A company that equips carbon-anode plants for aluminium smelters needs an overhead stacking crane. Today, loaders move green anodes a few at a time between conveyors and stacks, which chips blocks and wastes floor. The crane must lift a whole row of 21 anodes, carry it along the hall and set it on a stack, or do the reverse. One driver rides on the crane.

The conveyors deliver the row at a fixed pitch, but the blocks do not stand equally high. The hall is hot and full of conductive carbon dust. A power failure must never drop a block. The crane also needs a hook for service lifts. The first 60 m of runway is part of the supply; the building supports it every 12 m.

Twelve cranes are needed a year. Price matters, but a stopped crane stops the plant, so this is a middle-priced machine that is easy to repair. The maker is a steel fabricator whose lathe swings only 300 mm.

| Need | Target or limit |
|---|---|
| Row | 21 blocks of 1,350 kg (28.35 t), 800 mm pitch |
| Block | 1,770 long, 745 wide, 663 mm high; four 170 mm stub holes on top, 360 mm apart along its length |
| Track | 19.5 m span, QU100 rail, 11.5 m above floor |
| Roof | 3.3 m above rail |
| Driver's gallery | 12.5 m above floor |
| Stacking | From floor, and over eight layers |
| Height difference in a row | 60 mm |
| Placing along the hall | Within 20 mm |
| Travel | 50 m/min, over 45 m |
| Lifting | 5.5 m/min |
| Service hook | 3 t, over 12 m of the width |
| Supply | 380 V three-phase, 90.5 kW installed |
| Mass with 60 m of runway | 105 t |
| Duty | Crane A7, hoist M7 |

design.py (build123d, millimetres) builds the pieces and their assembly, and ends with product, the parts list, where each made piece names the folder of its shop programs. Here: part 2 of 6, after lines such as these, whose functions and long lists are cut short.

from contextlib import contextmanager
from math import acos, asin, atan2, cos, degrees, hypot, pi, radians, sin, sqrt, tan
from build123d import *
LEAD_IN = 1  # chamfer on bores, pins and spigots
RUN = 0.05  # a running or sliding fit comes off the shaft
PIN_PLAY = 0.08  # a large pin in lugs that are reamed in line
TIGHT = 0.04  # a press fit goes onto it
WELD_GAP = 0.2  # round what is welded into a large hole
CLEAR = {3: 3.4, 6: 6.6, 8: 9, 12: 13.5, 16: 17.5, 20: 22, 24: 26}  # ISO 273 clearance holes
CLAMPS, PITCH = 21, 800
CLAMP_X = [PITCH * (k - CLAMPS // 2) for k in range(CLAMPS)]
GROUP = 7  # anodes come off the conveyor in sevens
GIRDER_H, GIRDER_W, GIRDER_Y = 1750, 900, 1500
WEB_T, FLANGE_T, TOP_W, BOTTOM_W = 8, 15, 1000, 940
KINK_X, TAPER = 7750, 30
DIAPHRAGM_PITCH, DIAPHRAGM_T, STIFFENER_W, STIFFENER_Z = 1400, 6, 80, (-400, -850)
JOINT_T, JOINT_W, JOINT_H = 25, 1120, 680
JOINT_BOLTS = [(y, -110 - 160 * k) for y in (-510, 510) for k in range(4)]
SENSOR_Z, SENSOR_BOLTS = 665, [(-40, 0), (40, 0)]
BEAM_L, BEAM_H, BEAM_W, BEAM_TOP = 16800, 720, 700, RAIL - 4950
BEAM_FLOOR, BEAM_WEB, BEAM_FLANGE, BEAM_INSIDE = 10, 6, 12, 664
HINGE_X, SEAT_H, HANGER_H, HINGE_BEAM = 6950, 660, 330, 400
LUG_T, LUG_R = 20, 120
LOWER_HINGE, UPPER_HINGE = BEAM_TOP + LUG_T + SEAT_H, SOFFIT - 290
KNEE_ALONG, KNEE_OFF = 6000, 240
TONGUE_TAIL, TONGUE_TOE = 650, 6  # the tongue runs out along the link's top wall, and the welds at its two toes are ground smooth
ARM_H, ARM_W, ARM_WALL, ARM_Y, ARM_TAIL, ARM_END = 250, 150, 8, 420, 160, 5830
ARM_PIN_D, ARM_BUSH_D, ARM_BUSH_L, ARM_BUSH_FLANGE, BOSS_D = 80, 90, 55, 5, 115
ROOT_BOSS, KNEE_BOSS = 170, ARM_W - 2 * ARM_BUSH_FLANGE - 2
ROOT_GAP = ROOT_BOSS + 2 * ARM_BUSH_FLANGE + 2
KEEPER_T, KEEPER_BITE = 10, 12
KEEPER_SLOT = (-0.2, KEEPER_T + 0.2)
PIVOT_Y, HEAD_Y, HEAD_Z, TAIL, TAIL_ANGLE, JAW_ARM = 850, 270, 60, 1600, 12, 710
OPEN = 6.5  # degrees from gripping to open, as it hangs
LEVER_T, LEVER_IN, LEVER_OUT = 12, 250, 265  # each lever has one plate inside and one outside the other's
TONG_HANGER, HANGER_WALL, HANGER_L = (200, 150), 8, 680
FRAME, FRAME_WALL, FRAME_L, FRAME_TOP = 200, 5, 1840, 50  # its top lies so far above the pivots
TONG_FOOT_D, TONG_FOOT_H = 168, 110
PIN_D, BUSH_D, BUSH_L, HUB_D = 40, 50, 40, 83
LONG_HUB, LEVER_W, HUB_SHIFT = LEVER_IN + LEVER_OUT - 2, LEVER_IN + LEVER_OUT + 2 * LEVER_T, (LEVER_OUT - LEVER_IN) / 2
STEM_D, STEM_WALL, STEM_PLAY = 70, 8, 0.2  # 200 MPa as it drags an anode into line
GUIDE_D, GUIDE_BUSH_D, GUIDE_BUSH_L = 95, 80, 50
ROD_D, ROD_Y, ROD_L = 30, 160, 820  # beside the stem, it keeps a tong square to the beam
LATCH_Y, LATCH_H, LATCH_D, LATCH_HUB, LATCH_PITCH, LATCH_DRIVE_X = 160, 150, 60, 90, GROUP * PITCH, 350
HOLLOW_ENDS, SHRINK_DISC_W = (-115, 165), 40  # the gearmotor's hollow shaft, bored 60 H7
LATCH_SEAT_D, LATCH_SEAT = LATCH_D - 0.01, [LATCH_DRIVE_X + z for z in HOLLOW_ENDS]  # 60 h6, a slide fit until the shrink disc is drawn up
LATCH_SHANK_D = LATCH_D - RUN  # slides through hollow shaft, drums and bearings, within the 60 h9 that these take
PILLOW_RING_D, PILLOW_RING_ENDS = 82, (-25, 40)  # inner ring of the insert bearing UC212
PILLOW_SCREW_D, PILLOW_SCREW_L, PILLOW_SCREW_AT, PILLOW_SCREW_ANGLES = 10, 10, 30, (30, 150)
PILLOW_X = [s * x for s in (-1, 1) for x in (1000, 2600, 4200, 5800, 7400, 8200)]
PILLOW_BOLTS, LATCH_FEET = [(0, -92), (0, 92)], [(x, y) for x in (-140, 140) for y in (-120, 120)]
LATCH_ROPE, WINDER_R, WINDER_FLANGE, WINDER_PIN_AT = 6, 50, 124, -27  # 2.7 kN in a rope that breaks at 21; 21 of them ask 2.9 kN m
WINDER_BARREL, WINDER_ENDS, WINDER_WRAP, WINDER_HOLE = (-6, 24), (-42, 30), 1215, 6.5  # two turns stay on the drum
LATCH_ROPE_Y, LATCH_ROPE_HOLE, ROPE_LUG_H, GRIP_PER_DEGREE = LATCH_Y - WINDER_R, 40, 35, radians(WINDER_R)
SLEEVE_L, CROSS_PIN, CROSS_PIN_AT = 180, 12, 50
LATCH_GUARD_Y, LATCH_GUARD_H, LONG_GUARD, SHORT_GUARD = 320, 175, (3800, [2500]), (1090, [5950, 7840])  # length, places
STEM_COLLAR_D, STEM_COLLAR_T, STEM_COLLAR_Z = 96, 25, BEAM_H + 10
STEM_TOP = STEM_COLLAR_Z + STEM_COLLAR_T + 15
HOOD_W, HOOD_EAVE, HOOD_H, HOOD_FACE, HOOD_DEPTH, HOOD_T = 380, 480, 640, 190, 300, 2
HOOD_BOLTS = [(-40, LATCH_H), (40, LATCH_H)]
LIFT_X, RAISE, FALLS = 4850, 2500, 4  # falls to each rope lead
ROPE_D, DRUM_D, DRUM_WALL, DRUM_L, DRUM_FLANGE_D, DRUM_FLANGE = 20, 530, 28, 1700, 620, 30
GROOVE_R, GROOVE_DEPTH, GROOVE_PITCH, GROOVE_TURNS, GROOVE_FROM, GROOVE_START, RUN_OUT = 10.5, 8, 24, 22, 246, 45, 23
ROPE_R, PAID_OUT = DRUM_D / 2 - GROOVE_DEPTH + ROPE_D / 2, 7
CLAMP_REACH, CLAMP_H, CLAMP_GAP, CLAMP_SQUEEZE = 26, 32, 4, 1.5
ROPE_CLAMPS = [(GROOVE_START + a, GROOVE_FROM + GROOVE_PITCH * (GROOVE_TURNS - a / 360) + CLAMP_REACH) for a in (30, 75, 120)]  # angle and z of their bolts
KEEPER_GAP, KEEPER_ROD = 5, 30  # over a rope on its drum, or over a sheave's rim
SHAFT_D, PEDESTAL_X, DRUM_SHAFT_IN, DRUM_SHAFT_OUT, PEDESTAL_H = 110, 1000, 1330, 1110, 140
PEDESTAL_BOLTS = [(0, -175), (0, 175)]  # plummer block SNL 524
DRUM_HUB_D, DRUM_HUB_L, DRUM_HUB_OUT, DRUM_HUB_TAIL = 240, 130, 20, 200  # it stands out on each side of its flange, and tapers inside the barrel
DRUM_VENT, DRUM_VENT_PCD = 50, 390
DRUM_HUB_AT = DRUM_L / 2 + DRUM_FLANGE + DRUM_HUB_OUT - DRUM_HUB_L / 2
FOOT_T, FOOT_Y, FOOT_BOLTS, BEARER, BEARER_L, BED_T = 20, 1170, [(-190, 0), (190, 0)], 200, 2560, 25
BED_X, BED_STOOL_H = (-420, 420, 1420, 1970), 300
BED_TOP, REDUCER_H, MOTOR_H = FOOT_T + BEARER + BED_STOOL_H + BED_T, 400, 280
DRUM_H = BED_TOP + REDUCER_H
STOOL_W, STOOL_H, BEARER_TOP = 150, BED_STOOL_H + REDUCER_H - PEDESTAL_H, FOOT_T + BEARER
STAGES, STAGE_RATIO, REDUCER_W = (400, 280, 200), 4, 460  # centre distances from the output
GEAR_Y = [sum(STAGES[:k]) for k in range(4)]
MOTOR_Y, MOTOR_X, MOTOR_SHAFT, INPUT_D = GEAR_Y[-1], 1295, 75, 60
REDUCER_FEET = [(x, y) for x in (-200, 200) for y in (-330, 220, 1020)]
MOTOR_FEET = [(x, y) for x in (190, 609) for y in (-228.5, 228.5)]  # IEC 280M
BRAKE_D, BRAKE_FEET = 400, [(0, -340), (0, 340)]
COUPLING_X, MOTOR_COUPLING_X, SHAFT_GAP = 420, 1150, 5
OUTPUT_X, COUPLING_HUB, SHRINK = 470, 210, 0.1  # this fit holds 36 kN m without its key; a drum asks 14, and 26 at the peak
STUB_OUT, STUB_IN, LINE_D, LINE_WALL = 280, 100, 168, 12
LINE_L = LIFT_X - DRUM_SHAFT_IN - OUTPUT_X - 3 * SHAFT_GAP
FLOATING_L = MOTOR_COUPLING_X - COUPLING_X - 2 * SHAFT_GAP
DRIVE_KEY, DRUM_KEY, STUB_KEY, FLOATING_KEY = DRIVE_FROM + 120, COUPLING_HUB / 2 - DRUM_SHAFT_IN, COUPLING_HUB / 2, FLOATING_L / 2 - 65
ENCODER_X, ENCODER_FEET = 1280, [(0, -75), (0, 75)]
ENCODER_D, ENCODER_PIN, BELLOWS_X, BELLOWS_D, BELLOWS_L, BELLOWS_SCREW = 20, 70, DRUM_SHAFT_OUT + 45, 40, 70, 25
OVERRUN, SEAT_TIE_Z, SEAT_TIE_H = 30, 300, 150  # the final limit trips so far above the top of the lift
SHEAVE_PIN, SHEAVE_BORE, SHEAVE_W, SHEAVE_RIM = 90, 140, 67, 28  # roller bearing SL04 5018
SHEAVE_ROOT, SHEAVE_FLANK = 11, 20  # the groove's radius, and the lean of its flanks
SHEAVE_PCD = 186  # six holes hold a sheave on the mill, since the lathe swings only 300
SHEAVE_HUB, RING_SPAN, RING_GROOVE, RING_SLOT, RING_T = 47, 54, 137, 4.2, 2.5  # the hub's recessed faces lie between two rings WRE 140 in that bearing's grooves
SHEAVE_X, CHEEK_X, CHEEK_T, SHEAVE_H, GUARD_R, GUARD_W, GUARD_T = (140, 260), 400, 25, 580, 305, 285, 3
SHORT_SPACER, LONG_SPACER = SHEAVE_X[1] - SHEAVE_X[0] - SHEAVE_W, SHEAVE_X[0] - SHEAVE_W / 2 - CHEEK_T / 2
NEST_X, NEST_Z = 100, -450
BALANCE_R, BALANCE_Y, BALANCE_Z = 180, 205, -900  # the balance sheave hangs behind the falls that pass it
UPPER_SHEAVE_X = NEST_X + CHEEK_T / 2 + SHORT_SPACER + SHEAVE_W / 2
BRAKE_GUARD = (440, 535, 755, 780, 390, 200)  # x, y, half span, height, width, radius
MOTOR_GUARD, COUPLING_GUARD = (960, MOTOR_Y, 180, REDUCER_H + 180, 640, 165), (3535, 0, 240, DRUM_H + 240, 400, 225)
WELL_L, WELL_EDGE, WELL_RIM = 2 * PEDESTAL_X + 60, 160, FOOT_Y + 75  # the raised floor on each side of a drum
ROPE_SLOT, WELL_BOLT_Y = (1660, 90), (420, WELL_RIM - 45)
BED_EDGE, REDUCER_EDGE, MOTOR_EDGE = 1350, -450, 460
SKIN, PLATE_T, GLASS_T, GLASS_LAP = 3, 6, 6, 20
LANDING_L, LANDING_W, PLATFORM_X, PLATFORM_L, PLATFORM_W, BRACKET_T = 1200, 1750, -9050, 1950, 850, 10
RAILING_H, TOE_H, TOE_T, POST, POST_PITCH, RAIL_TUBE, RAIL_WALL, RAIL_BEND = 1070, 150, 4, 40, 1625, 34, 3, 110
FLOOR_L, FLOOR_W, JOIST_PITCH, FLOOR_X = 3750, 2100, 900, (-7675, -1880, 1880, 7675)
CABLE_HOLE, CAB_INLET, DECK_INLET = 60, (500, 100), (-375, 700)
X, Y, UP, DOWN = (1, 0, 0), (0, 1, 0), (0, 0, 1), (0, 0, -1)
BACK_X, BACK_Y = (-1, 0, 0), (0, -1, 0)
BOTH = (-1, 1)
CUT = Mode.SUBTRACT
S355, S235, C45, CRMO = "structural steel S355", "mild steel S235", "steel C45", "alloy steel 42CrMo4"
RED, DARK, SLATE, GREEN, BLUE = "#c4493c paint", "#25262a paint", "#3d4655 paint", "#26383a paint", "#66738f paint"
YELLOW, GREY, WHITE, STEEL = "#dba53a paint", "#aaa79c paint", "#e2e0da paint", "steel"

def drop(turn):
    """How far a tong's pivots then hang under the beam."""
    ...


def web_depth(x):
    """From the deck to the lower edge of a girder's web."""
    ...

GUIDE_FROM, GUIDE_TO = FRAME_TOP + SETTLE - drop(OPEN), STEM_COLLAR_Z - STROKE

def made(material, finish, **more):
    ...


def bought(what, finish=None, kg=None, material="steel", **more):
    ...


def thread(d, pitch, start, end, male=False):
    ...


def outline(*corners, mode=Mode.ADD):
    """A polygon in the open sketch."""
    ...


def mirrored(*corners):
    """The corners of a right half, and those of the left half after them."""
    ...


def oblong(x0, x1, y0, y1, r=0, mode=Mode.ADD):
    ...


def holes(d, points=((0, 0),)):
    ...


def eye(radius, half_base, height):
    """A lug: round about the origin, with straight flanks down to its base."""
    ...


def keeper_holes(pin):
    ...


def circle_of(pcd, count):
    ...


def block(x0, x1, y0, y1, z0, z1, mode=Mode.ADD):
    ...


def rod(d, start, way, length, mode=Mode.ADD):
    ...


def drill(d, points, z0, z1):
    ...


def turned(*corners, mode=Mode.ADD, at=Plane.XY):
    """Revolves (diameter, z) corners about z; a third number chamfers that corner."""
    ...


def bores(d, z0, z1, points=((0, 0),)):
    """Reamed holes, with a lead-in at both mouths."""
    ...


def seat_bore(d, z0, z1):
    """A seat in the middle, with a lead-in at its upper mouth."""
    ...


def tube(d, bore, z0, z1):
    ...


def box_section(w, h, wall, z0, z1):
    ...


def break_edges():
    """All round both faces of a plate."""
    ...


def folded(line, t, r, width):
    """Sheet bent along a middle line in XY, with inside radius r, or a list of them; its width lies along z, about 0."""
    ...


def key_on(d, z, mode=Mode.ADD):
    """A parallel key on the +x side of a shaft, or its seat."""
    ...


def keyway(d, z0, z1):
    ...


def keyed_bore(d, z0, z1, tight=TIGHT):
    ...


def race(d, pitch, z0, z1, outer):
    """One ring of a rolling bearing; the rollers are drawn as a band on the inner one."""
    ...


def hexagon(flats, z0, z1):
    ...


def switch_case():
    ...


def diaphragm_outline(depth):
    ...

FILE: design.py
@made(S355, RED)
def make_girder_diaphragm():
    with BuildPart() as p:
        with BuildSketch():
            diaphragm_outline(web_depth(0))
            with Locations(*[(s * (GIRDER_W / 2 - WEB_T), z) for s in BOTH for z in STIFFENER_Z]):
                SlotOverall(2 * STIFFENER_W + 40, 40, mode=CUT)
        extrude(amount=DIAPHRAGM_T / 2, both=True)
    return p.part


@made(S355, RED)
def make_taper_diaphragm():
    with BuildPart() as p:
        with BuildSketch():
            diaphragm_outline(round(web_depth(6 * DIAPHRAGM_PITCH)) - 5)
        extrude(amount=DIAPHRAGM_T / 2, both=True)
    return p.part


@made(S355, RED)
def make_web_stiffener():
    with BuildPart() as p:
        with BuildSketch():
            oblong(-KINK_X, KINK_X, 0, STIFFENER_W)
        extrude(amount=WEB_T / 2, both=True)
    return p.part


@made(S355, RED)
def make_joint_plate():
    with BuildPart() as p:
        with BuildSketch():
            oblong(-JOINT_W / 2, JOINT_W / 2, -JOINT_H - 90, -FLANGE_T, 10)
            holes(CLEAR[24], JOINT_BOLTS)
            holes(30, [(0, -JOINT_H - 18)])  # vent
        extrude(amount=JOINT_T)
    return p.part


@made(S355, RED)
def make_hinge_pad():
    with BuildPart() as p:
        with BuildSketch():
            RectangleRounded(HINGE_BEAM + 100, HINGE_BEAM + 30, 30)
        extrude(amount=JOINT_T)
    return p.part


@made(S355, RED)
def make_hinge_beam():
    with BuildPart() as p:
        half = GIRDER_Y - GIRDER_W / 2 - JOINT_T
        box_section(HINGE_BEAM, HINGE_BEAM, 10, -half, half)
        for x, _ in SENSOR_BOLTS:
            rod(8, (x, 0, 0), Y, HINGE_BEAM, CUT)
    return p.part


@made(S355, RED)
def make_upper_seat():
    with BuildPart() as p:
        with BuildSketch():
            eye(LUG_R, HINGE_BEAM / 2 - 20, HANGER_H)
            holes(12, keeper_holes(ARM_PIN_D))
        extrude(amount=LUG_T / 2, both=True)
        bores(ARM_PIN_D, -LUG_T / 2, LUG_T / 2)
    return p.part


@made(S235, RED)
def make_deck_plate():
    with BuildPart() as p:
        with BuildSketch():
            Rectangle(FLOOR_L, FLOOR_W)
            holes(CABLE_HOLE, [DECK_INLET])
            holes(CLEAR[12], [(s * (x - FLOOR_X[2]), y) for s in BOTH for x, y in guard_bolts(COUPLING_GUARD)])
        extrude(amount=TOE_T)
    return p.part


@made(S235, RED)
def make_deck_joist():
    with BuildPart() as p:
        box_section(POST, 80, 3, TOP_W / 2 - GIRDER_Y + 5, GIRDER_Y - TOP_W / 2 - 5)
    return p.part


# ---------------------------------------------------------------- hoist


@made(S355, RED)
def make_bed_foot():
    with BuildPart() as p:
        with BuildSketch():
            RectangleRounded(460, 180, 10)
            holes(CLEAR[12], FOOT_BOLTS)
        extrude(amount=FOOT_T)
    return p.part


@made(S355, RED)
def make_bed_bearer():
    with BuildPart() as p:
        box_section(BEARER, BEARER, 10, -BEARER_L / 2, BEARER_L / 2)
    return p.part


@made(S355, DARK)
def make_reducer_stool():
    with BuildPart() as p:
        box_section(BEARER, BED_STOOL_H, 10, -BEARER_L / 2, -REDUCER_EDGE - 20)
    return p.part


@made(S355, DARK)
def make_motor_stool():
    with BuildPart() as p:
        box_section(BEARER, BED_STOOL_H, 10, -BEARER_L / 2, -MOTOR_EDGE - 20)
    return p.part


@made(S355, RED)
def make_drum_bearer():
    with BuildPart() as p:
        box_section(BEARER, BEARER, 10, -BEARER_L / 2, BEARER_L / 2)
        for z in (s * y for s in BOTH for y in WELL_BOLT_Y):
            rod(12, (0, 0, z), Y, BEARER, CUT)
    return p.part


@made(S235, RED)
def make_well_plate():  # lies on the drum's bearers and the nest webs, and leaves 900 to stand in before the cabinets
    with BuildPart() as p:
        with BuildSketch():
            oblong(-WELL_L / 2, WELL_L / 2, WELL_EDGE, WELL_RIM, 10)
            holes(CLEAR[12], [(s * PEDESTAL_X, y) for s in BOTH for y in WELL_BOLT_Y])
            with Locations((0, ROPE_R)):
                SlotOverall(*ROPE_SLOT, mode=CUT)
        extrude(amount=PLATE_T)
    return p.part


@made(S355, DARK)
def make_bed_plate():
    with BuildPart() as p:
        with BuildSketch():
            outline((BED_X[0] - 50, BED_EDGE), (BED_X[-1] + 50, BED_EDGE), (BED_X[-1] + 50, MOTOR_EDGE), (BED_X[1] + 250, MOTOR_EDGE), (BED_X[1] + 50, REDUCER_EDGE), (BED_X[0] - 50, REDUCER_EDGE))
            holes(24, REDUCER_FEET)
            holes(12, guard_bolts(BRAKE_GUARD, -1) + guard_bolts(BRAKE_GUARD) + guard_bolts(MOTOR_GUARD))
            holes(50, [(at + x, FOOT_Y) for at in BED_X for x, _ in FOOT_BOLTS][1:-1])  # reach the bolts of the feet
        extrude(amount=BED_T)
    return p.part


@made(S355, DARK)
def make_bed_riser():  # takes a pair of the motor's feet, or a brake
    with BuildPart() as p:
        block(-35, 35, -390, 390, 0, REDUCER_H - MOTOR_H)
        drill(20, [(0, y) for _, y in MOTOR_FEET[:2] + BRAKE_FEET], REDUCER_H - MOTOR_H - 40, REDUCER_H - MOTOR_H)
    return p.part


@made(S355, GREEN)
def make_pedestal_stool():
    with BuildPart() as p:
        box_section(STOOL_W, 300, 10, 0, STOOL_H)
    return p.part


@made(S355, GREEN)
def make_pedestal_pad():
    with BuildPart() as p:
        with BuildSketch():
            RectangleRounded(200, 460, 10)
            holes(24, PEDESTAL_BOLTS)
            holes(30)  # vent
        extrude(amount=BED_T)
    return p.part


@made(S355, GREEN)
def make_encoder_shelf():
    with BuildPart() as p:
        with BuildSketch():
            oblong(PEDESTAL_X + 100 - ENCODER_X, 80, -100, 100)
            holes(8, ENCODER_FEET)
        extrude(amount=BRACKET_T)
    return p.part


PLUMMER = "plummer block SNL 524 with spherical roller bearing 22224 K on an adapter sleeve"


@bought(PLUMMER, GREEN, 32)
def make_drum_pedestal():
    with BuildPart() as p:
        block(-60, 60, -205, 205, 0, 45)
        block(-55, 55, -125, 125, 45, PEDESTAL_H)
        turned((0, -90), (170, -90), (270, -55), (270, 55), (170, 90), (0, 90), at=Plane((0, 0, PEDESTAL_H), Y, X))
        rod(140.05, (-90, 0, PEDESTAL_H), X, 180, CUT)
        rod(190.05, (-29.05, 0, PEDESTAL_H), X, 58.1, CUT)
        drill(CLEAR[24], PEDESTAL_BOLTS, 0, 45)
    return p.part


@bought(PLUMMER, STEEL, 8)
def make_pedestal_ring():
    with BuildPart() as p:
        tube(140, SHAFT_D - TIGHT, -92, 92)
        tube(190, SHAFT_D, -29, 29)
    return p.part


def clamp_thread(angle, z):
    return thread(20, 2.5, *(tuple(Vector(r, 0, z).rotate(Axis.Z, angle)) for r in (DRUM_D / 2, DRUM_D / 2 - DRUM_WALL)))


@bought("crane drum barrel JB/T 9006, 530 x 1700, grooved left and right for 20 mm rope", GREEN, material=S355, threads=[clamp_thread(a, s * z) for s in BOTH for a, z in ROPE_CLAMPS])
def make_drum_shell():  # from a drum maker, since the lathe swings only 300
    middle = DRUM_D / 2 - GROOVE_DEPTH + GROOVE_R
    with BuildPart() as turn:
        with BuildLine():
            Helix(GROOVE_PITCH, GROOVE_PITCH, middle, lefthand=True)
        with BuildSketch(Plane.XZ), Locations((middle, 0)):
            Circle(GROOVE_R)
        sweep(is_frenet=True)
    with BuildPart() as p:
        tube(DRUM_D, DRUM_D - 2 * DRUM_WALL, 0, DRUM_L / 2)
        for k in range(GROOVE_TURNS):
            with Locations((0, 0, GROOVE_FROM + k * GROOVE_PITCH)):
                add(turn.part, rotation=(0, 0, GROOVE_START), mode=CUT)
        run_outs = [(GROOVE_START, GROOVE_FROM + k * GROOVE_PITCH) for k in (0, GROOVE_TURNS)]
        for size, places in ((RUN_OUT, run_outs), (20, ROPE_CLAMPS)):
            for a, z in places:
                rod(size, (0, 0, z), Vector(X).rotate(Axis.Z, a), DRUM_D, CUT)
        mirror(about=Plane.XY)
    return p.part


@made(S235, GREEN)
def make_rope_keeper():  # stands under the drum, and keeps a slack rope in its groove
    with BuildPart() as p:
        end, low, step, top = PEDESTAL_X - STOOL_W / 2, BEARER_TOP + 10, DRUM_H - DRUM_FLANGE_D / 2 - 15, DRUM_H - ROPE_R - ROPE_D / 2 - KEEPER_GAP
        reach = GROOVE_FROM + GROOVE_PITCH * (GROOVE_TURNS - 1.5)
        with BuildSketch():
            outline(*mirrored((end, low), (end, step), (reach, step), (reach, top)))
        extrude(amount=BRACKET_T / 2, both=True)
    return p.part


@made(S355, GREEN)
def make_drum_flange():
    with BuildPart() as p:
        with BuildSketch():
            Circle(DRUM_FLANGE_D / 2)
            holes(DRUM_VENT, circle_of(DRUM_VENT_PCD, 4))
            holes(DRUM_HUB_D + WELD_GAP)
        extrude(amount=DRUM_FLANGE)
    return p.part


@made(S355, GREEN)
def make_drum_hub():  # welded into its flange with a 15 fillet on each side, and then shrunk on the shaft over a key
    with BuildPart() as p:
        end, seat, bore = DRUM_HUB_L / 2, DRUM_FLANGE + 2 * DRUM_HUB_OUT, SHAFT_D - SHRINK
        turned((bore, -end, LEAD_IN), (DRUM_HUB_TAIL, -end), (DRUM_HUB_D, end - seat), (DRUM_HUB_D, end, LEAD_IN), (bore, end, LEAD_IN))
        keyway(SHAFT_D, -end, end)
    return p.part


@made(S355, STEEL)
def make_drum_shaft():
    with BuildPart() as p:
        rod(SHAFT_D, (0, 0, -DRUM_SHAFT_IN), UP, DRUM_SHAFT_IN + DRUM_SHAFT_OUT)
        for z in (DRUM_KEY, -DRUM_HUB_AT, DRUM_HUB_AT):
            key_on(SHAFT_D, z, CUT)
        seat_bore(ENCODER_D, DRUM_SHAFT_OUT - ENCODER_PIN / 2, DRUM_SHAFT_OUT)
    return p.part


@bought("drum clamp plate for 20 mm rope, M20", "blackened steel")
def make_rope_clamp():  # bridges from its heel to the rope, which so takes half of the bolt's pull
    with BuildPart() as p:
        crown = ROPE_D - GROOVE_DEPTH - CLAMP_SQUEEZE
        block(-CLAMP_REACH - 13, CLAMP_REACH + 5, -25, 25, CLAMP_GAP, CLAMP_H)
        block(CLAMP_REACH - 5, CLAMP_REACH + 5, -25, 25, 0, CLAMP_GAP)
        rod(2 * GROOVE_R, (-CLAMP_REACH, -25, crown - GROOVE_R), Y, 50, CUT)
        Hole(CLEAR[20] / 2)
    return p.part


@made(S355, DARK)
def make_line_tube():
    with BuildPart() as p:
        tube(LINE_D, LINE_D - 2 * LINE_WALL, STUB_OUT - LINE_L / 2, LINE_L / 2 - STUB_OUT)
    return p.part


@made(S355, DARK)
def make_line_stub():
    with BuildPart() as p:
        plug, back = LINE_D - 2 * LINE_WALL - 0.5, -STUB_OUT - STUB_IN
        turned((0, 0), (SHAFT_D, 0, LEAD_IN), (SHAFT_D, -COUPLING_HUB), (130, -COUPLING_HUB), (130, 25 - STUB_OUT), (LINE_D, 25 - STUB_OUT, 3), (LINE_D, -STUB_OUT), (plug, -STUB_OUT), (plug, back, 3), (0, back))
        key_on(SHAFT_D, -STUB_KEY, CUT)
    return p.part


@made(C45, STEEL)
def make_floating_shaft():
    with BuildPart() as p:
        end = FLOATING_L / 2
        turned((0, -end), (INPUT_D, -end, LEAD_IN), (INPUT_D, 135 - end), (70, 135 - end), (70, end - 135), (INPUT_D, end - 135), (INPUT_D, end, LEAD_IN), (0, end))
        for s in BOTH:
            key_on(INPUT_D, s * FLOATING_KEY, CUT)
    return p.part


@bought("gear coupling GIICL10, 31.5 kN m, bores 110", DARK, 140)
def make_gear_coupling():
    with BuildPart() as p:
        end = SHAFT_GAP + COUPLING_HUB
        turned((0, -end), (200, -end), (200, -145), (285, -145, 10), (285, -28), (362, -28), (362, 28), (285, 28), (285, 145, 10), (200, 145), (200, end), (0, end))
        keyed_bore(SHAFT_D, -end, -SHAFT_GAP, SHRINK)
        keyed_bore(SHAFT_D, SHAFT_GAP, end, SHRINK)
    return p.part


@bought("gear coupling 2.5 kN m, bores 60 and 75", DARK, 24)
def make_motor_coupling():
    with BuildPart() as p:
        turned((0, -140), (115, -140), (115, -90), (160, -90, 8), (160, -18), (210, -18), (210, 18), (160, 18), (160, 90, 8), (115, 90), (115, 140), (0, 140))
        keyed_bore(INPUT_D, -140, -SHAFT_GAP)
        keyed_bore(MOTOR_SHAFT, SHAFT_GAP, 140)
    return p.part


@bought("brake wheel coupling 400, bores 60", STEEL, 62)
def make_brake_wheel():
    with BuildPart() as p:
        turned((0, -140), (120, -140), (120, -15), (360, -15), (360, -85), (BRAKE_D, -85), (BRAKE_D, 85), (360, 85), (360, 15), (120, 15), (120, 140), (0, 140))
        keyed_bore(INPUT_D, -140, -SHAFT_GAP)
        keyed_bore(INPUT_D, SHAFT_GAP, 140)
    return p.part


@bought("spring-set shoe brake YWZ 400, 1000 N m, thruster 380 V 330 W", DARK, 120)
def make_shoe_brake():
    with BuildPart() as p:
        block(-70, 70, -380, 590, 0, 30)
        with BuildSketch(Plane.YZ):
            oblong(-250, 250, MOTOR_H - 120, MOTOR_H + 120)
            for s in BOTH:
                oblong(s * 260 - 25, s * 260 + 25, 30, 620)
            oblong(-285, 540, 590, 630)
            holes(BRAKE_D + 0.2, [(0, MOTOR_H)])
        extrude(amount=55, both=True)
        turned((0, 30), (130, 30), (130, 230), (170, 230), (170, 480, 15), (36, 480), (36, 600), (0, 600), at=Plane((0, 500, 0), X, UP))  # thruster
        rod(60, (0, 400, 330), UP, 270)  # spring tube
        drill(CLEAR[20], BRAKE_FEET, 0, 30)
    return p.part


def guard_bolts(guard, s=1):
    x, y, half, *_ = guard
    return [(s * x, y + e * (half + 24)) for e in BOTH]


def guard_sheet(guard):
    *_, half, height, width, r = guard
    return mirrored((half + 45, HOOD_T / 2), (half, HOOD_T / 2), (half, height)), HOOD_T, [4, r, r, 4], width


def guard_hood(guard):
    folded(*guard_sheet(guard))
    for _, y in guard_bolts(guard):
        rod(CLEAR[12], (y - guard[1], 0, 0), Y, HOOD_T, CUT)


@made(S235, DARK)
def make_brake_guard():
    with BuildPart() as p:
        guard_hood(BRAKE_GUARD)
    return p.part


@made(S235, DARK)
def make_motor_guard():
    with BuildPart() as p:
        guard_hood(MOTOR_GUARD)
    return p.part


@made(S235, DARK)
def make_coupling_guard():
    with BuildPart() as p:
        guard_hood(COUPLING_GUARD)
    return p.part


REDUCER = "three-stage helical reducer ZSY 400, 64:1, both shafts double-ended"
REDUCER_JOURNALS = (130, 100, 70, 70)
GEAR_X, GEAR_W = (-70, 70, -70), (130, 100, 70)


def reducer_half(s):
    """The sump (-1) or the lid (1), about the output's axis."""
    for wall, mode in ((0, Mode.ADD), (16, CUT)):
        with BuildSketch(Plane.YZ) as side:
            near, far, high = wall - 390, MOTOR_Y + 180 - wall, REDUCER_H - 10 - wall
            outline((near, 0), (near, s * high), (300, s * high), (far, s * (high if s < 0 else 170 - wall)), (far, 0))
            fillet(vertices().group_by(Axis.X)[0].sort_by(Axis.Y)[s > 0], 350 - wall)
        if not wall:
            block(-205, 205, near - 40, far + 40, 0, s * 30)
            with BuildSketch(Plane.YZ) as bosses:
                for y, d in zip(GEAR_Y, REDUCER_JOURNALS):
                    with Locations((y, 0)):
                        Circle(d + 15)
                oblong(near, far, min(0, -s * 200), max(0, -s * 200), mode=CUT)
            extrude(bosses.sketch, amount=REDUCER_W / 2, both=True)
        extrude(side.sketch, amount=165 - wall, both=True, mode=mode)
    for y, d in zip(GEAR_Y, REDUCER_JOURNALS):
        reach = REDUCER_W / 2 if y in (0, MOTOR_Y) else 210.1
        rod(d + RUN, (-reach, y, 0), X, 2 * reach, CUT)
        rod(d + 50 + RUN, (-200.1, y, 0), X, 400.2, CUT)


def reducer_shaft(k, reach=210):
    """Shaft k from the output, with its bearings, its wheel and its pinion; the gears are drawn at their pitch circles."""
    d = REDUCER_JOURNALS[k]
    Cylinder(d / 2, 2 * reach)
    for s in BOTH:
        rod(d + 50, (0, 0, s * 160), (0, 0, s), 40)
    for stage, share in ((k, STAGE_RATIO), (k - 1, 1)):
        if 0 <= stage < len(STAGES):
            rod(2 * STAGES[stage] * share / (STAGE_RATIO + 1) - 0.5, (0, 0, GEAR_X[stage] - GEAR_W[stage] / 2), UP, GEAR_W[stage])


@bought(REDUCER, BLUE, 480, "cast iron")
def make_reducer_sump():
    with BuildPart() as p:
        reducer_half(-1)
        block(-235, 235, -390, MOTOR_Y + 190, -REDUCER_H, 25 - REDUCER_H)
        drill(CLEAR[24], REDUCER_FEET, -REDUCER_H, 25 - REDUCER_H)
        rod(50, (0, MOTOR_Y + 180, -200), Y, 12)  # level glass
    return p.part


@bought(REDUCER, BLUE, 300, "cast iron")
def make_reducer_lid():
    with BuildPart() as p:
        reducer_half(1)
        block(-100, 100, -30, 280, REDUCER_H - 10, REDUCER_H)  # inspection cover
        rod(40, (0, 125, REDUCER_H), UP, 45)  # breather
    return p.part


@bought(REDUCER, STEEL, 370)
def make_reducer_output():
    with BuildPart() as p:
        reducer_shaft(0, OUTPUT_X - SHAFT_GAP - COUPLING_HUB)
        Cylinder(SHAFT_D / 2, 2 * (OUTPUT_X - SHAFT_GAP))
        for s in BOTH:
            key_on(SHAFT_D, s * (OUTPUT_X - SHAFT_GAP - STUB_KEY))
    return p.part


@bought(REDUCER, STEEL, 150)
def make_reducer_third_shaft():
    with BuildPart() as p:
        reducer_shaft(1)
    return p.part


@bought(REDUCER, STEEL, 60)
def make_reducer_second_shaft():
    with BuildPart() as p:
        reducer_shaft(2)
    return p.part


@bought(REDUCER, STEEL, 25)
def make_reducer_input():
    with BuildPart() as p:
        reducer_shaft(3, COUPLING_X - 140)
        Cylinder(INPUT_D / 2, 2 * (COUPLING_X - SHAFT_GAP))
        for s in BOTH:
            key_on(INPUT_D, s * (COUPLING_X - 70))
    return p.part


HOIST_MOTOR = "crane motor YZP 280M-6, 380 V 55 kW, 980 rpm, with encoder"


@bought(HOIST_MOTOR, SLATE, 420, "cast iron")
def make_hoist_motor():
    with BuildPart() as p:
        axis = Plane((0, 0, MOTOR_H), Y, X)
        turned((0, 5), (260, 5), (500, 60), (500, 780), (550, 780), (550, 1050, 50), (0, 1050), at=axis)
        with BuildSketch(axis.offset(90)):
            with PolarLocations(255, 24):
                Rectangle(40, 10)
        extrude(amount=680)
        for s in BOTH:
            block(130, 670, s * 130, s * 275, 0, 30)
            block(130, 670, s * 130, s * 170, 30, 110)
        block(250, 550, -130, 130, 2 * MOTOR_H - 80, 2 * MOTOR_H + 90)  # terminal box
        rod(85 + RUN, (0, 0, MOTOR_H), X, 1050, CUT)
        rod(322, (149.9, 0, MOTOR_H), X, 520.2, CUT)
        drill(CLEAR[20] + 2, MOTOR_FEET, 0, 30)
        drill(56, MOTOR_FEET, 30, 2 * MOTOR_H)
    return p.part


@bought(HOIST_MOTOR, STEEL, 190)
def make_hoist_rotor():
    with BuildPart() as p:
        turned((0, -140), (MOTOR_SHAFT, -140, LEAD_IN), (MOTOR_SHAFT, 0), (85, 0), (85, 150), (320, 150), (320, 670), (85, 670), (85, 1040), (20, 1040), (20, 1110), (0, 1110))
        key_on(MOTOR_SHAFT, -70)
    return p.part


@bought(HOIST_MOTOR, DARK, 2, "aluminium")
def make_motor_encoder():
    with BuildPart() as p:
        turned((21, 0), (120, 0), (120, 90, 8), (0, 90), (0, 65), (21, 65))
    return p.part


DRUM_LIMIT = "rotary limit switch with absolute encoder 24 V"


@bought(DRUM_LIMIT, GREY, 4, "aluminium")
def make_drum_encoder():
    with BuildPart() as p:
        block(-60, 60, -90, 90, 0, 8)
        block(-70, 70, -55, 55, 8, PEDESTAL_H + 60)
        rod(ENCODER_D + RUN, (-70, 0, PEDESTAL_H), X, 60, CUT)
        drill(CLEAR[8], ENCODER_FEET, 0, 8)
    return p.part


@bought(DRUM_LIMIT, STEEL, 0.3)
def make_drum_encoder_shaft():
    with BuildPart() as p:
        turned((0, -115), (ENCODER_D, -115, LEAD_IN), (ENCODER_D, -15), (0, -15))
    return p.part


@bought("hardened parallel pin 20 m6 x 70", STEEL)
def make_encoder_pin():
    with BuildPart() as p:
        end, d = ENCODER_PIN / 2, ENCODER_D + TIGHT / 2
        turned((0, -end), (d, -end, LEAD_IN), (d, end, LEAD_IN), (0, end))
    return p.part


@bought("bellows coupling 10 N m, bores 20, for 1 mm of offset", STEEL, 0.2, "stainless steel",
        threads=[thread(6, 1, (BELLOWS_D / 2, 0, s * BELLOWS_SCREW), (ENCODER_D / 2, 0, s * BELLOWS_SCREW)) for s in BOTH])
def make_encoder_coupling():
    with BuildPart() as p:
        tube(BELLOWS_D, ENCODER_D + RUN, -BELLOWS_L / 2, BELLOWS_L / 2)
        rod(ENCODER_D + 6, (0, 0, -15), UP, 30, CUT)
        for k in range(-2, 3):
            with BuildSketch(Plane.XY.offset(6 * k)):
                Circle(BELLOWS_D)
                holes(BELLOWS_D - 10)
            extrude(amount=1.5, both=True, mode=CUT)
        for s in BOTH:
            rod(6, (0, 0, s * BELLOWS_SCREW), X, BELLOWS_D, CUT)
    return p.part


@bought("ISO4026 M6x10")
def make_set_screw():
    with BuildPart() as p:
        turned((0, -10), (6, -10, 1), (6, 0), (0, 0))
    return p.part

@bought("weight-operated hoist limit switch LX10, two positive-break contacts", DARK, 6)
def make_final_limit():  # the beam's seat tie lifts its weight if the rotary limit has failed
    with BuildPart() as p:
        reach = UPPER_HINGE + HANGER_H - (LOWER_HINGE - SEAT_TIE_Z + SEAT_TIE_H / 2 + RAISE + OVERRUN)
        switch_case()
        rod(6, (0, 0, 0), UP, reach)
        rod(60, (0, 0, reach), DOWN, 120)
    return p.part


def over_rim(radius):
    """From a sheave's axis to that of the rod which keeps its rope in."""
    return radius + SHEAVE_RIM + KEEPER_GAP + KEEPER_ROD / 2


@made(S355, RED)
def make_long_keeper_rod():
    with BuildPart() as p:
        Cylinder(KEEPER_ROD / 2, 2 * UPPER_SHEAVE_X + SHEAVE_W)
    return p.part


@made(S355, RED)
def make_short_keeper_rod():
    with BuildPart() as p:
        Cylinder(KEEPER_ROD / 2, SHEAVE_W + 3 * LUG_T)
    return p.part


@made(S355, RED)
def make_nest_web():  # carries the upper sheaves between the girders
    with BuildPart() as p:
        inner = GIRDER_Y - TOP_W / 2 - 30
        with BuildSketch():
            outline(*mirrored((380, NEST_Z - 150), (inner, -100), (inner, FOOT_T), (WELL_RIM, FOOT_T), (WELL_RIM, BEARER_TOP)))
            holes(KEEPER_ROD, [(0, NEST_Z + over_rim(ROPE_R))])
        extrude(amount=CHEEK_T / 2, both=True)
        bores(SHEAVE_PIN, -CHEEK_T / 2, CHEEK_T / 2, [(0, NEST_Z)])
    return p.part


@made(S355, RED)
def make_balance_hanger():
    with BuildPart() as p:
        half = NEST_X - CHEEK_T / 2
        with BuildSketch():
            Circle(half)
            oblong(-half, half, 0, 480)
            holes(KEEPER_ROD, [(0, over_rim(BALANCE_R))])
        extrude(amount=LUG_T)
        bores(SHEAVE_PIN, 0, LUG_T)
    return p.part


@bought("load pin 90 mm, 100 kN, 4-20 mA", STEEL, 6, "stainless steel", threads=[thread(20, 2.5, (0, 0, -51.5), (0, 0, -11.5))])
def make_load_pin():
    with BuildPart() as p:
        half = SHEAVE_W / 2 + LUG_T
        turned((20, 2 - half), (SHEAVE_PIN - PIN_PLAY, 2 - half, LEAD_IN), (SHEAVE_PIN - PIN_PLAY, half), (110, half), (110, half + 20, 3), (0, half + 20), (0, 42 - half), (20, 42 - half))
    return p.part


def sheave_blank(radius):
    """Half the section of a cast sheave, from its hub's face to its rim."""
    face, pitch = SHEAVE_W / 2 - 1.5, 2 * radius
    return [(SHEAVE_BORE + 10, SHEAVE_HUB / 2), (SHEAVE_BORE + 14, SHEAVE_HUB / 2 + 1), (SHEAVE_BORE + 24, face), (SHEAVE_BORE + 70, face), (SHEAVE_BORE + 73, 15), (SHEAVE_BORE + 80, 11), (pitch - 56, 11), (pitch - 30, 24), (pitch + 2 * SHEAVE_RIM, face)]


def groove_line(radius):
    """A rope groove's root radius and middle, and the two ends of its upper flank."""
    root, middle, flank, reach = SHEAVE_ROOT, radius + 0.5, radians(SHEAVE_FLANK), SHEAVE_RIM + 2
    return root, middle, (middle - root * sin(flank), root * cos(flank)), (middle + reach, root / cos(flank) + reach * tan(flank))


def rope_groove(radius, stock):
    """With so much stock left in its root."""
    root, middle, *flank = groove_line(radius)
    with BuildSketch(Plane.XZ) as section:
        outline(*flank, *((r, -z) for r, z in flank[::-1]))
        with Locations((middle, 0)):
            Circle(root)
        if stock:
            with Locations((middle - root, 0)):
                Rectangle(2 * stock, SHEAVE_W, mode=CUT)
    revolve(section.sketch, Axis.Z, mode=CUT)


def sheave(radius, stock=0):
    half = sheave_blank(radius)
    face = half[0][1]
    turned((0, face), *half, *((d, -z) for d, z in half[::-1]), (0, -face))
    rope_groove(radius, stock)
    bores(SHEAVE_BORE - 1.5 * TIGHT, -face, face)
    drill(8, circle_of(SHEAVE_PCD, 6), -SHEAVE_W / 2, SHEAVE_W / 2)


@made("ductile iron", DARK)
def make_rope_sheave():
    with BuildPart() as p:
        sheave(ROPE_R)
    return p.part


@made("ductile iron", DARK)
def make_balance_sheave():
    with BuildPart() as p:
        sheave(BALANCE_R)
    return p.part


@bought("sealed sheave bearing SL04 5018", STEEL, 2.2)
def make_sheave_bearing_inner():
    with BuildPart() as p:
        race(SHEAVE_PIN, 110, -SHEAVE_W / 2, SHEAVE_W / 2, False)
    return p.part


@bought("sealed sheave bearing SL04 5018", STEEL, 1.5)
def make_sheave_bearing_outer():
    with BuildPart() as p:
        race(SHEAVE_BORE, 110, -SHEAVE_W / 2, SHEAVE_W / 2, True)
        for s in BOTH:
            near, far = s * (RING_SPAN / 2 - RING_SLOT), s * RING_SPAN / 2
            turned((RING_GROOVE, near), (SHEAVE_BORE, near), (SHEAVE_BORE, far), (RING_GROOVE, far), mode=CUT)
    return p.part


@bought("retaining clip WRE 140, 5 x 2.5", "blackened steel", material="spring steel", flexible=True)
def make_sheave_circlip():
    with BuildPart() as p:
        tube(RING_GROOVE + 10, RING_GROOVE, 0, RING_T)
        block(0, RING_GROOVE, -4, 4, 0, RING_T, CUT)
    return p.part


@made(S355, STEEL)
def make_short_spacer():
    with BuildPart() as p:
        tube(108, SHEAVE_PIN + 0.4, -SHORT_SPACER / 2, SHORT_SPACER / 2)
    return p.part


@made(S355, STEEL)
def make_long_spacer():
    with BuildPart() as p:
        tube(108, SHEAVE_PIN + 0.4, 0.1 - LONG_SPACER / 2, LONG_SPACER / 2 - 0.1)
    return p.part


@made(CRMO, STEEL)
def make_nest_axle():
    with BuildPart() as p:
        end = UPPER_SHEAVE_X + SHEAVE_W / 2 - 1
        turned((0, -end), (SHEAVE_PIN - PIN_PLAY, -end, LEAD_IN), (SHEAVE_PIN - PIN_PLAY, end, LEAD_IN), (0, end))
        for s in BOTH:
            rod(20, (0, 0, s * end), (0, 0, -s), 40, CUT)
    return p.part


def kept_pin(d, grip):
    """A pin through plates that measure grip overall; z = 0 is the outer face, where the keeper enters its slot."""
    turned((0, -grip - 10), (d - PIN_PLAY, -grip - 10, 3), (d - PIN_PLAY, 30, LEAD_IN), (0, 30))
    block(-d / 2, d / 2, -d / 2, KEEPER_BITE - d / 2, *KEEPER_SLOT, CUT)


@made(CRMO, STEEL)
def make_block_axle():
    with BuildPart() as p:
        kept_pin(SHEAVE_PIN, 2 * CHEEK_X + CHEEK_T)
    return p.part


@made(S355, RED)
def make_keeper():
    with BuildPart() as p:
        with BuildSketch():
            oblong(-70, 70, -20, KEEPER_BITE + 17.8, 5)
            holes(CLEAR[12], [(x, 0) for x, _ in keeper_holes(0)])
        extrude(amount=KEEPER_T)
    return p.part


@made(S355, "#7d2f2f paint")
def make_block_cheek():
    with BuildPart() as p:
        with BuildSketch():
            outline(*mirrored((BEAM_W / 2 - 10, 0), (GUARD_R + 15, 250), (GUARD_R + 15, SHEAVE_H + 240), (200, SHEAVE_H + 310)))
            oblong(-LATCH_Y - 80, LATCH_Y + 80, -100, LATCH_H + 90, 80, CUT)  # for latch and cables
            holes(12, [(x, SHEAVE_H + y) for x, y in keeper_holes(SHEAVE_PIN)])
        extrude(amount=CHEEK_T / 2, both=True)
        bores(SHEAVE_PIN, -CHEEK_T / 2, CHEEK_T / 2, [(0, SHEAVE_H)])
    return p.part


GUARD_SIDE = GUARD_R + GUARD_T / 2
SHEAVE_GUARD = ([(GUARD_SIDE, 230), (GUARD_SIDE, -GUARD_SIDE), (-GUARD_SIDE, -GUARD_SIDE), (-GUARD_SIDE, 230)], GUARD_T, GUARD_R - 25, GUARD_W)


@made(S235, DARK)
def make_sheave_guard():
    with BuildPart() as p:
        folded(*SHEAVE_GUARD)
    return p.part


# ---------------------------------------------------------------- folding guide arms


@made(S355, RED)
def make_arm_link():
    with BuildPart() as p:
        box_section(ARM_W, ARM_H, ARM_WALL, -ARM_TAIL, ARM_END)
        rod(BOSS_D, (-ARM_W, 0, 0), X, 2 * ARM_W, CUT)
    return p.part


@made(S355, RED)
def make_arm_cap():
    with BuildPart() as p:
        with BuildSketch():
            RectangleRounded(ARM_W, ARM_H, 2 * ARM_WALL)
            holes(10, [(40, 0)])  # vent
        extrude(amount=ARM_WALL)
    return p.part


@made(S355, RED)
def make_arm_tie():
    with BuildPart() as p:
        box_section(200, 150, 6, ARM_W / 2 - ARM_Y, ARM_Y - ARM_W / 2)
    return p.part


def boss(length):
    """Its seat is finished in line with its partner's, after the frame is welded."""
    turned((ARM_BUSH_D, -length / 2, LEAD_IN), (BOSS_D - WELD_GAP, -length / 2, LEAD_IN), (BOSS_D - WELD_GAP, length / 2, LEAD_IN), (ARM_BUSH_D, length / 2, LEAD_IN))


@made(S355, RED)
def make_root_boss():
    with BuildPart() as p:
        boss(ROOT_BOSS)
    return p.part


@made(S355, RED)
def make_knee_boss():
    with BuildPart() as p:
        boss(KNEE_BOSS)
    return p.part


@made(S355, RED)
def make_knee_fork():  # about the knee pin
    with BuildPart() as p:
        low, high = 25 - KNEE_OFF - ARM_H / 2, ARM_H / 2 - KNEE_OFF - 25
        with BuildSketch():
            Circle(LUG_R)
            outline((-520, low), (-20, low), (LUG_R, -200), (LUG_R, 0), (-LUG_R, 0), (-260, high), (-520, high))
            holes(12, keeper_holes(ARM_PIN_D))
        extrude(amount=LUG_T / 2, both=True)
        bores(ARM_PIN_D, -LUG_T / 2, LUG_T / 2)
    return p.part


@made(S355, RED)
def make_knee_tongue():
    with BuildPart() as p:
        end, low, high = ARM_END + ARM_WALL - KNEE_ALONG, ARM_WALL - KNEE_OFF - ARM_H / 2, ARM_H / 2 - KNEE_OFF
        with BuildSketch():
            Circle(LUG_R)
            outline((end, low), (-20, low), (LUG_R, -200), (LUG_R, 0), (-LUG_R, 0), (-TONGUE_TAIL, high + TONGUE_TOE), (-TONGUE_TAIL, high), (end, high))
            holes(BOSS_D)
        extrude(amount=LUG_T / 2, both=True)
    return p.part


@made("phosphor bronze", "bronze")
def make_arm_bush():
    with BuildPart() as p:
        bore = ARM_PIN_D + 0.1  # E8: it closes by 0.05 as it is pressed in
        turned((bore, -ARM_BUSH_L), (ARM_BUSH_D + 1.5 * TIGHT, -ARM_BUSH_L, LEAD_IN), (ARM_BUSH_D + 1.5 * TIGHT, 0), (115, 0), (115, ARM_BUSH_FLANGE), (bore, ARM_BUSH_FLANGE, LEAD_IN))
    return p.part


def greased_pin(grip):
    kept_pin(ARM_PIN_D, grip)
    rod(10, (0, 0, 30), DOWN, 14, CUT)
    rod(8.5, (0, 0, 30), DOWN, 118, CUT)
    rod(5, (0, 0, -85), Y, ARM_PIN_D, CUT)  # feeds the room between the two bushes


@made(CRMO, STEEL)
def make_root_pin():
    with BuildPart() as p:
        greased_pin(ROOT_GAP + 2 * LUG_T)
    return p.part


@made(CRMO, STEEL)
def make_knee_pin():
    with BuildPart() as p:
        greased_pin(ARM_W + 2 * LUG_T)
    return p.part


@bought("grease nipple DIN 71412 M10", "zinc steel", threads=[thread(10, 1.5, (0, 0, 0), (0, 0, -10), True)])
def make_grease_nipple():
    with BuildPart() as p:
        hexagon(13, 0, 5)
        turned((0, -10), (10, -10), (10, 0), (5, 5), (5, 9), (6.5, 11), (4, 14), (0, 14))
    return p.part


@made(S355, RED)
def make_lower_seat():
    with BuildPart() as p:
        with BuildSketch():
            eye(LUG_R + 30, 290, SEAT_H)
            holes(12, keeper_holes(ARM_PIN_D))
        extrude(amount=LUG_T / 2, both=True)
        bores(ARM_PIN_D, -LUG_T / 2, LUG_T / 2)
    return p.part


@made(S355, RED)
def make_seat_saddle():
    with BuildPart() as p:
        with BuildSketch():
            oblong(-310, 310, LATCH_Y + 40, ARM_Y + ROOT_GAP / 2 + LUG_T + 20, 10)
        extrude(amount=LUG_T)
    return p.part


@made(S355, RED)
def make_seat_tie():
    with BuildPart() as p:
        half = ARM_Y - ROOT_GAP / 2 - LUG_T
        box_section(200, SEAT_TIE_H, 8, -half, half)
    return p.part


# ---------------------------------------------------------------- clamp beam


@made(S355, RED)
def make_beam_bottom():
    with BuildPart() as p:
        with BuildSketch():
            Rectangle(BEAM_L, BEAM_W)
            holes(GUIDE_D + 1, [(x, 0) for x in CLAMP_X])
            holes(ROD_D + 10, [(x, ROD_Y) for x in CLAMP_X])
            holes(LATCH_ROPE_HOLE, [(x, -LATCH_ROPE_Y) for x in CLAMP_X])
        extrude(amount=BEAM_FLOOR)
        break_edges()
    return p.part


@made(S355, RED)
def make_beam_web():
    with BuildPart() as p:
        with BuildSketch():
            oblong(-BEAM_L / 2, BEAM_L / 2, BEAM_FLOOR, BEAM_H - BEAM_FLANGE)
        extrude(amount=BEAM_WEB / 2, both=True)
    return p.part


@made(S355, RED)
def make_latch_flange():  # the beam's top; the stems' collars sink through it, and the upper guide bushes come out the same way
    with BuildPart() as p:
        with BuildSketch():
            Rectangle(BEAM_L, BEAM_W)
            holes(STEM_COLLAR_D + 14, [(x, 0) for x in CLAMP_X])
            holes(LATCH_ROPE_HOLE, [(x, LATCH_ROPE_Y) for x in CLAMP_X])
            holes(12, [(at + x, LATCH_Y + y) for at in PILLOW_X for x, y in PILLOW_BOLTS])
            holes(12, [(LATCH_DRIVE_X + x, LATCH_Y + y) for x, y in LATCH_FEET])
        extrude(amount=BEAM_FLANGE)
        break_edges()
    return p.part


@made(S355, RED)
def make_beam_diaphragm():
    with BuildPart() as p:
        with BuildSketch():
            oblong(-BEAM_INSIDE / 2, BEAM_INSIDE / 2, BEAM_FLOOR, BEAM_H - BEAM_FLANGE)
            chamfer(vertices(), 20)
            holes(380, [(0, BEAM_H / 2)])
        extrude(amount=WEB_T / 2, both=True)
    return p.part


@made(S355, RED)
def make_beam_end():
    with BuildPart() as p:
        with BuildSketch():
            oblong(-BEAM_INSIDE / 2, BEAM_INSIDE / 2, BEAM_FLOOR, BEAM_H - BEAM_FLANGE)
        extrude(amount=BEAM_WEB / 2, both=True)
    return p.part


@made(S355, DARK)
def make_stem_collar():  # ends the stroke; with it and the two short pins out and the rope off its drum, a tong comes down as one
    with BuildPart() as p:
        with BuildSketch():
            Circle(STEM_COLLAR_D / 2)
        extrude(amount=STEM_COLLAR_T)
        bores(STEM_D, 0, STEM_COLLAR_T)
        rod(CROSS_PIN, (-STEM_COLLAR_D, 0, STEM_COLLAR_T / 2), X, 2 * STEM_COLLAR_D, CUT)
    return p.part


def cross_holes(*places):
    for z in places:
        rod(CROSS_PIN, (-LATCH_HUB, 0, z), X, 2 * LATCH_HUB, CUT)


@made(C45, DARK)
def make_latch_drum():
    with BuildPart() as p:
        (start, end), (near, far), barrel = WINDER_ENDS, WINDER_BARREL, 2 * WINDER_R - LATCH_ROPE
        shoulder = near - (end - far)
        turned((LATCH_D, start, LEAD_IN), (LATCH_HUB, start, LEAD_IN), (LATCH_HUB, shoulder), (WINDER_FLANGE, shoulder, LEAD_IN), (WINDER_FLANGE, near), (barrel, near),
               (barrel, far), (WINDER_FLANGE, far), (WINDER_FLANGE, end, LEAD_IN), (LATCH_D, end, LEAD_IN))
        drill(WINDER_HOLE, [(WINDER_R + 1, 0)], far, end)
        cross_holes(WINDER_PIN_AT)
    return p.part


@bought("screwed rope stop for 6 mm wire rope", "zinc steel", 0.02)
def make_rope_stop():  # lies behind the drum's flange, and sets the rope's length
    with BuildPart() as p:
        tube(18, LATCH_ROPE, 0, 20)
    return p.part


@made(S355, DARK)
def make_rope_lug():
    with BuildPart() as p:
        with BuildSketch():
            eye(25, 40, ROPE_LUG_H)
            holes(18)
        extrude(amount=LEVER_T / 2, both=True)
    return p.part


@made(S355, DARK)
def make_shaft_sleeve():  # couples two lengths of the latch shaft
    with BuildPart() as p:
        Cylinder(LATCH_HUB / 2, SLEEVE_L)
        bores(LATCH_D, -SLEEVE_L / 2, SLEEVE_L / 2)
        cross_holes(-CROSS_PIN_AT, CROSS_PIN_AT)
    return p.part


def latch_guard(length):
    with BuildSketch() as strip:
        oblong(-length / 2, length / 2, 0, LATCH_GUARD_H)
    extrude(strip.sketch, amount=SKIN)


@made(S235, DARK)
def make_long_latch_guard():
    with BuildPart() as p:
        latch_guard(LONG_GUARD[0])
    return p.part


@made(S235, DARK)
def make_short_latch_guard():
    with BuildPart() as p:
        latch_guard(SHORT_GUARD[0])
    return p.part


@made(C45, STEEL)
def make_latch_shaft():  # the three lengths are alike, and the middle one's seat lies in the gearmotor
    with BuildPart() as p:
        end = LATCH_PITCH / 2 - 2
        turned((0, -end), (LATCH_SHANK_D, -end, LEAD_IN), (LATCH_SHANK_D, end, LEAD_IN), (0, end))
        tube(LATCH_SEAT_D, 0, *LATCH_SEAT)
        cross_holes(*(s * (LATCH_PITCH / 2 - CROSS_PIN_AT) for s in BOTH), *(PITCH * (k - GROUP // 2) + WINDER_PIN_AT for k in range(GROUP)))
    return p.part


@bought("spring pin ISO 8752 12 x 90", "blackened steel", material="spring steel")
def make_spring_pin():
    with BuildPart() as p:
        tube(CROSS_PIN, 7.5, -LATCH_HUB / 2, LATCH_HUB / 2)
    return p.part


@bought("spring pin ISO 8752 12 x 95", "blackened steel", material="spring steel")
def make_stem_pin():
    with BuildPart() as p:
        tube(CROSS_PIN, 7.5, -47.5, 47.5)
    return p.part


PILLOW = "high-centre pillow block bearing with insert UC212, bore 60, set-screw locking"
PILLOW_SCREWS = [Plane((0, 0, PILLOW_SCREW_AT), UP, Vector(X).rotate(Axis.Z, a)) for a in PILLOW_SCREW_ANGLES]


@bought(PILLOW, DARK, 6, "cast iron")
def make_pillow_block():
    with BuildPart() as p:
        block(-42, 42, -120, 120, 0, 18)
        block(-20, 20, -55, 55, 18, LATCH_H)
        rod(145, (-24, 0, LATCH_H), X, 48)
        rod(PILLOW_RING_D + RUN, (-24, 0, LATCH_H), X, 48, CUT)
        rod(105 + RUN, (-12.05, 0, LATCH_H), X, 24.1, CUT)
        drill(CLEAR[12], PILLOW_BOLTS, 0, 18)
    return p.part


@bought(PILLOW, STEEL, 1.5,
        threads=[thread(PILLOW_SCREW_D, 1.5, *([round(v, 4) for v in hole.offset(d / 2).origin] for d in (PILLOW_RING_D, LATCH_D))) for hole in PILLOW_SCREWS])
def make_pillow_ring():
    with BuildPart() as p:
        tube(PILLOW_RING_D, LATCH_D, *PILLOW_RING_ENDS)
        tube(105, PILLOW_RING_D, -12, 12)
        for hole in PILLOW_SCREWS:
            rod(PILLOW_SCREW_D, hole.origin, hole.z_dir, PILLOW_RING_D, CUT)
    return p.part


@bought(f"ISO4026 M{PILLOW_SCREW_D}x{PILLOW_SCREW_L}")
def make_pillow_screw():  # locks a bearing's ring to the shaft, and is set with thread locker
    with BuildPart() as p:
        turned((0, -PILLOW_SCREW_L), (PILLOW_SCREW_D, -PILLOW_SCREW_L, LEAD_IN), (PILLOW_SCREW_D, 0), (0, 0))
    return p.part


LATCH_DRIVE = "helical-bevel gear motor 380 V 4 kW, reducer 140:1, hollow shaft 60 with shrink disc, with disc brake and end switches"


@bought(LATCH_DRIVE, DARK, 150, "cast iron", threads=[thread(8, 1.25, (x, HOOD_FACE, z), (x, HOOD_FACE - 20, z)) for x, z in HOOD_BOLTS])
def make_latch_gearmotor():
    with BuildPart() as p:
        block(-165, 165, -260, 150, 0, 18)
        block(-110, 110, -260, HOOD_FACE, 0, 330)
        fillet(edges().filter_by(Axis.X).group_by(Axis.Z)[-1], 80)
        turned((0, 0), (220, 0), (220, 20), (195, 20), (195, 300), (210, 300), (210, 430, 20), (0, 430), at=Plane((0, -260, 135), X, BACK_Y))
        block(-180, 0, -550, -440, 85, 185)  # terminal box
        block(-170, -110, -240, -170, 110, 210)  # end switches
        rod(LATCH_HUB + RUN, (-110, 0, LATCH_H), X, 220, CUT)
        rod(262, (-35.05, 0, LATCH_H), X, 70.1, CUT)
        drill(CLEAR[12], LATCH_FEET, 0, 18)
        for x, z in HOOD_BOLTS:
            rod(8, (x, HOOD_FACE, z), BACK_Y, 20, CUT)
    return p.part


@bought(LATCH_DRIVE, STEEL, 30)
def make_latch_output():
    with BuildPart() as p:
        tube(LATCH_HUB, LATCH_D, *HOLLOW_ENDS)
        tube(260, LATCH_HUB, -35, 35)
        tube(155, LATCH_HUB, HOLLOW_ENDS[1] - SHRINK_DISC_W, HOLLOW_ENDS[1])  # shrink disc
    return p.part


LATCH_HOOD = ([(HOOD_W / 2, LATCH_H + 50), (HOOD_W / 2, HOOD_EAVE), (0, HOOD_H), (-HOOD_W / 2, HOOD_EAVE), (-HOOD_W / 2, LATCH_H + 50)], HOOD_T, 4, HOOD_DEPTH)


@made(S235, RED)
def make_latch_hood():
    with BuildPart() as p:
        folded(*LATCH_HOOD)
    return p.part


@made(S235, RED)
def make_hood_front():
    with BuildPart() as p:
        with BuildSketch():
            outline(*mirrored((HOOD_W / 2 + 6, 5), (HOOD_W / 2 + 6, HOOD_EAVE + 3), (0, HOOD_H + 8)))
            holes(CLEAR[8], HOOD_BOLTS)
        extrude(amount=HOOD_T)
    return p.part


# ---------------------------------------------------------------- tongs


def hub(z0, z1):
    rod(HUB_D, (0, 0, z0), UP, z1 - z0)
    bores(BUSH_D, z0, z1)


@made(S355, DARK)
def make_stem_guide():
    with BuildPart() as p:
        rod(GUIDE_D, (0, 0, GUIDE_FROM), UP, GUIDE_TO - GUIDE_FROM)
        bores(GUIDE_BUSH_D, GUIDE_FROM, GUIDE_TO)
    return p.part


@bought("self-lubricating bronze bush 70 x 80 x 50", "bronze", material="phosphor bronze")
def make_guide_bush():
    with BuildPart() as p:
        tube(GUIDE_BUSH_D + 1.5 * TIGHT, STEM_D, -GUIDE_BUSH_L, 0)
    return p.part


@made(S355, DARK)
def make_long_hub():
    with BuildPart() as p:
        hub(-LONG_HUB / 2, LONG_HUB / 2)
    return p.part


@made(S355, "#7d2f2f paint")
def make_tong_hanger():  # lies across the beam from web to web; the slings leave through its open ends
    with BuildPart() as p:
        w, h = TONG_HANGER
        box_section(w, h, HANGER_WALL, -HANGER_L / 2, HANGER_L / 2)
        rod(GUIDE_D + WELD_GAP, (0, -h, 0), Y, 2 * h, CUT)
        rod(ROD_D + 1, (0, -h, -ROD_Y), Y, 2 * h, CUT)
        rod(LATCH_ROPE_HOLE, (0, -h, LATCH_ROPE_Y), Y, 2 * h, CUT)
        for s in BOTH:
            rod(PIN_D, (-w, h / 2 - HEAD_Z, s * HEAD_Y), X, 2 * w, CUT)
    return p.part


@made(S355, DARK)
def make_tong_frame():
    with BuildPart() as p:
        box_section(FRAME, FRAME, FRAME_WALL, -FRAME_L / 2, FRAME_L / 2)
        for s in BOTH:
            rod(HUB_D, (-FRAME, FRAME / 2 - FRAME_TOP, s * PIVOT_Y), X, 2 * FRAME, CUT)
        rod(STEM_D, (0, -FRAME, 0), Y, 2 * FRAME, CUT)
        rod(ROD_D, (0, -FRAME, -ROD_Y), Y, 2 * FRAME, CUT)
    return p.part


@made(S355, DARK)
def make_tong_foot():  # stands on the anode between its stub holes
    with BuildPart() as p:
        tube(TONG_FOOT_D, TONG_FOOT_D - 2 * PLATE_T, -TONG_FOOT_H, 0)
    return p.part


@made(S355, DARK)
def make_guide_rod():
    with BuildPart() as p:
        turned((0, 0), (ROD_D, 0, LEAD_IN), (ROD_D, ROD_L, 3), (0, ROD_L))
    return p.part


@made(S355, "blackened steel")
def make_tong_stem():
    with BuildPart() as p:
        tube(STEM_D - STEM_PLAY, STEM_D - 2 * STEM_WALL, -int(STEM_TOP + drop(OPEN) + FRAME - FRAME_TOP), 0)
        rod(CROSS_PIN, (-STEM_D, 0, STEM_COLLAR_Z + STEM_COLLAR_T / 2 - STEM_TOP), X, 2 * STEM_D, CUT)
    return p.part


TAIL_AT = (-TAIL * cos(radians(TAIL_ANGLE)), TAIL * sin(radians(TAIL_ANGLE)))
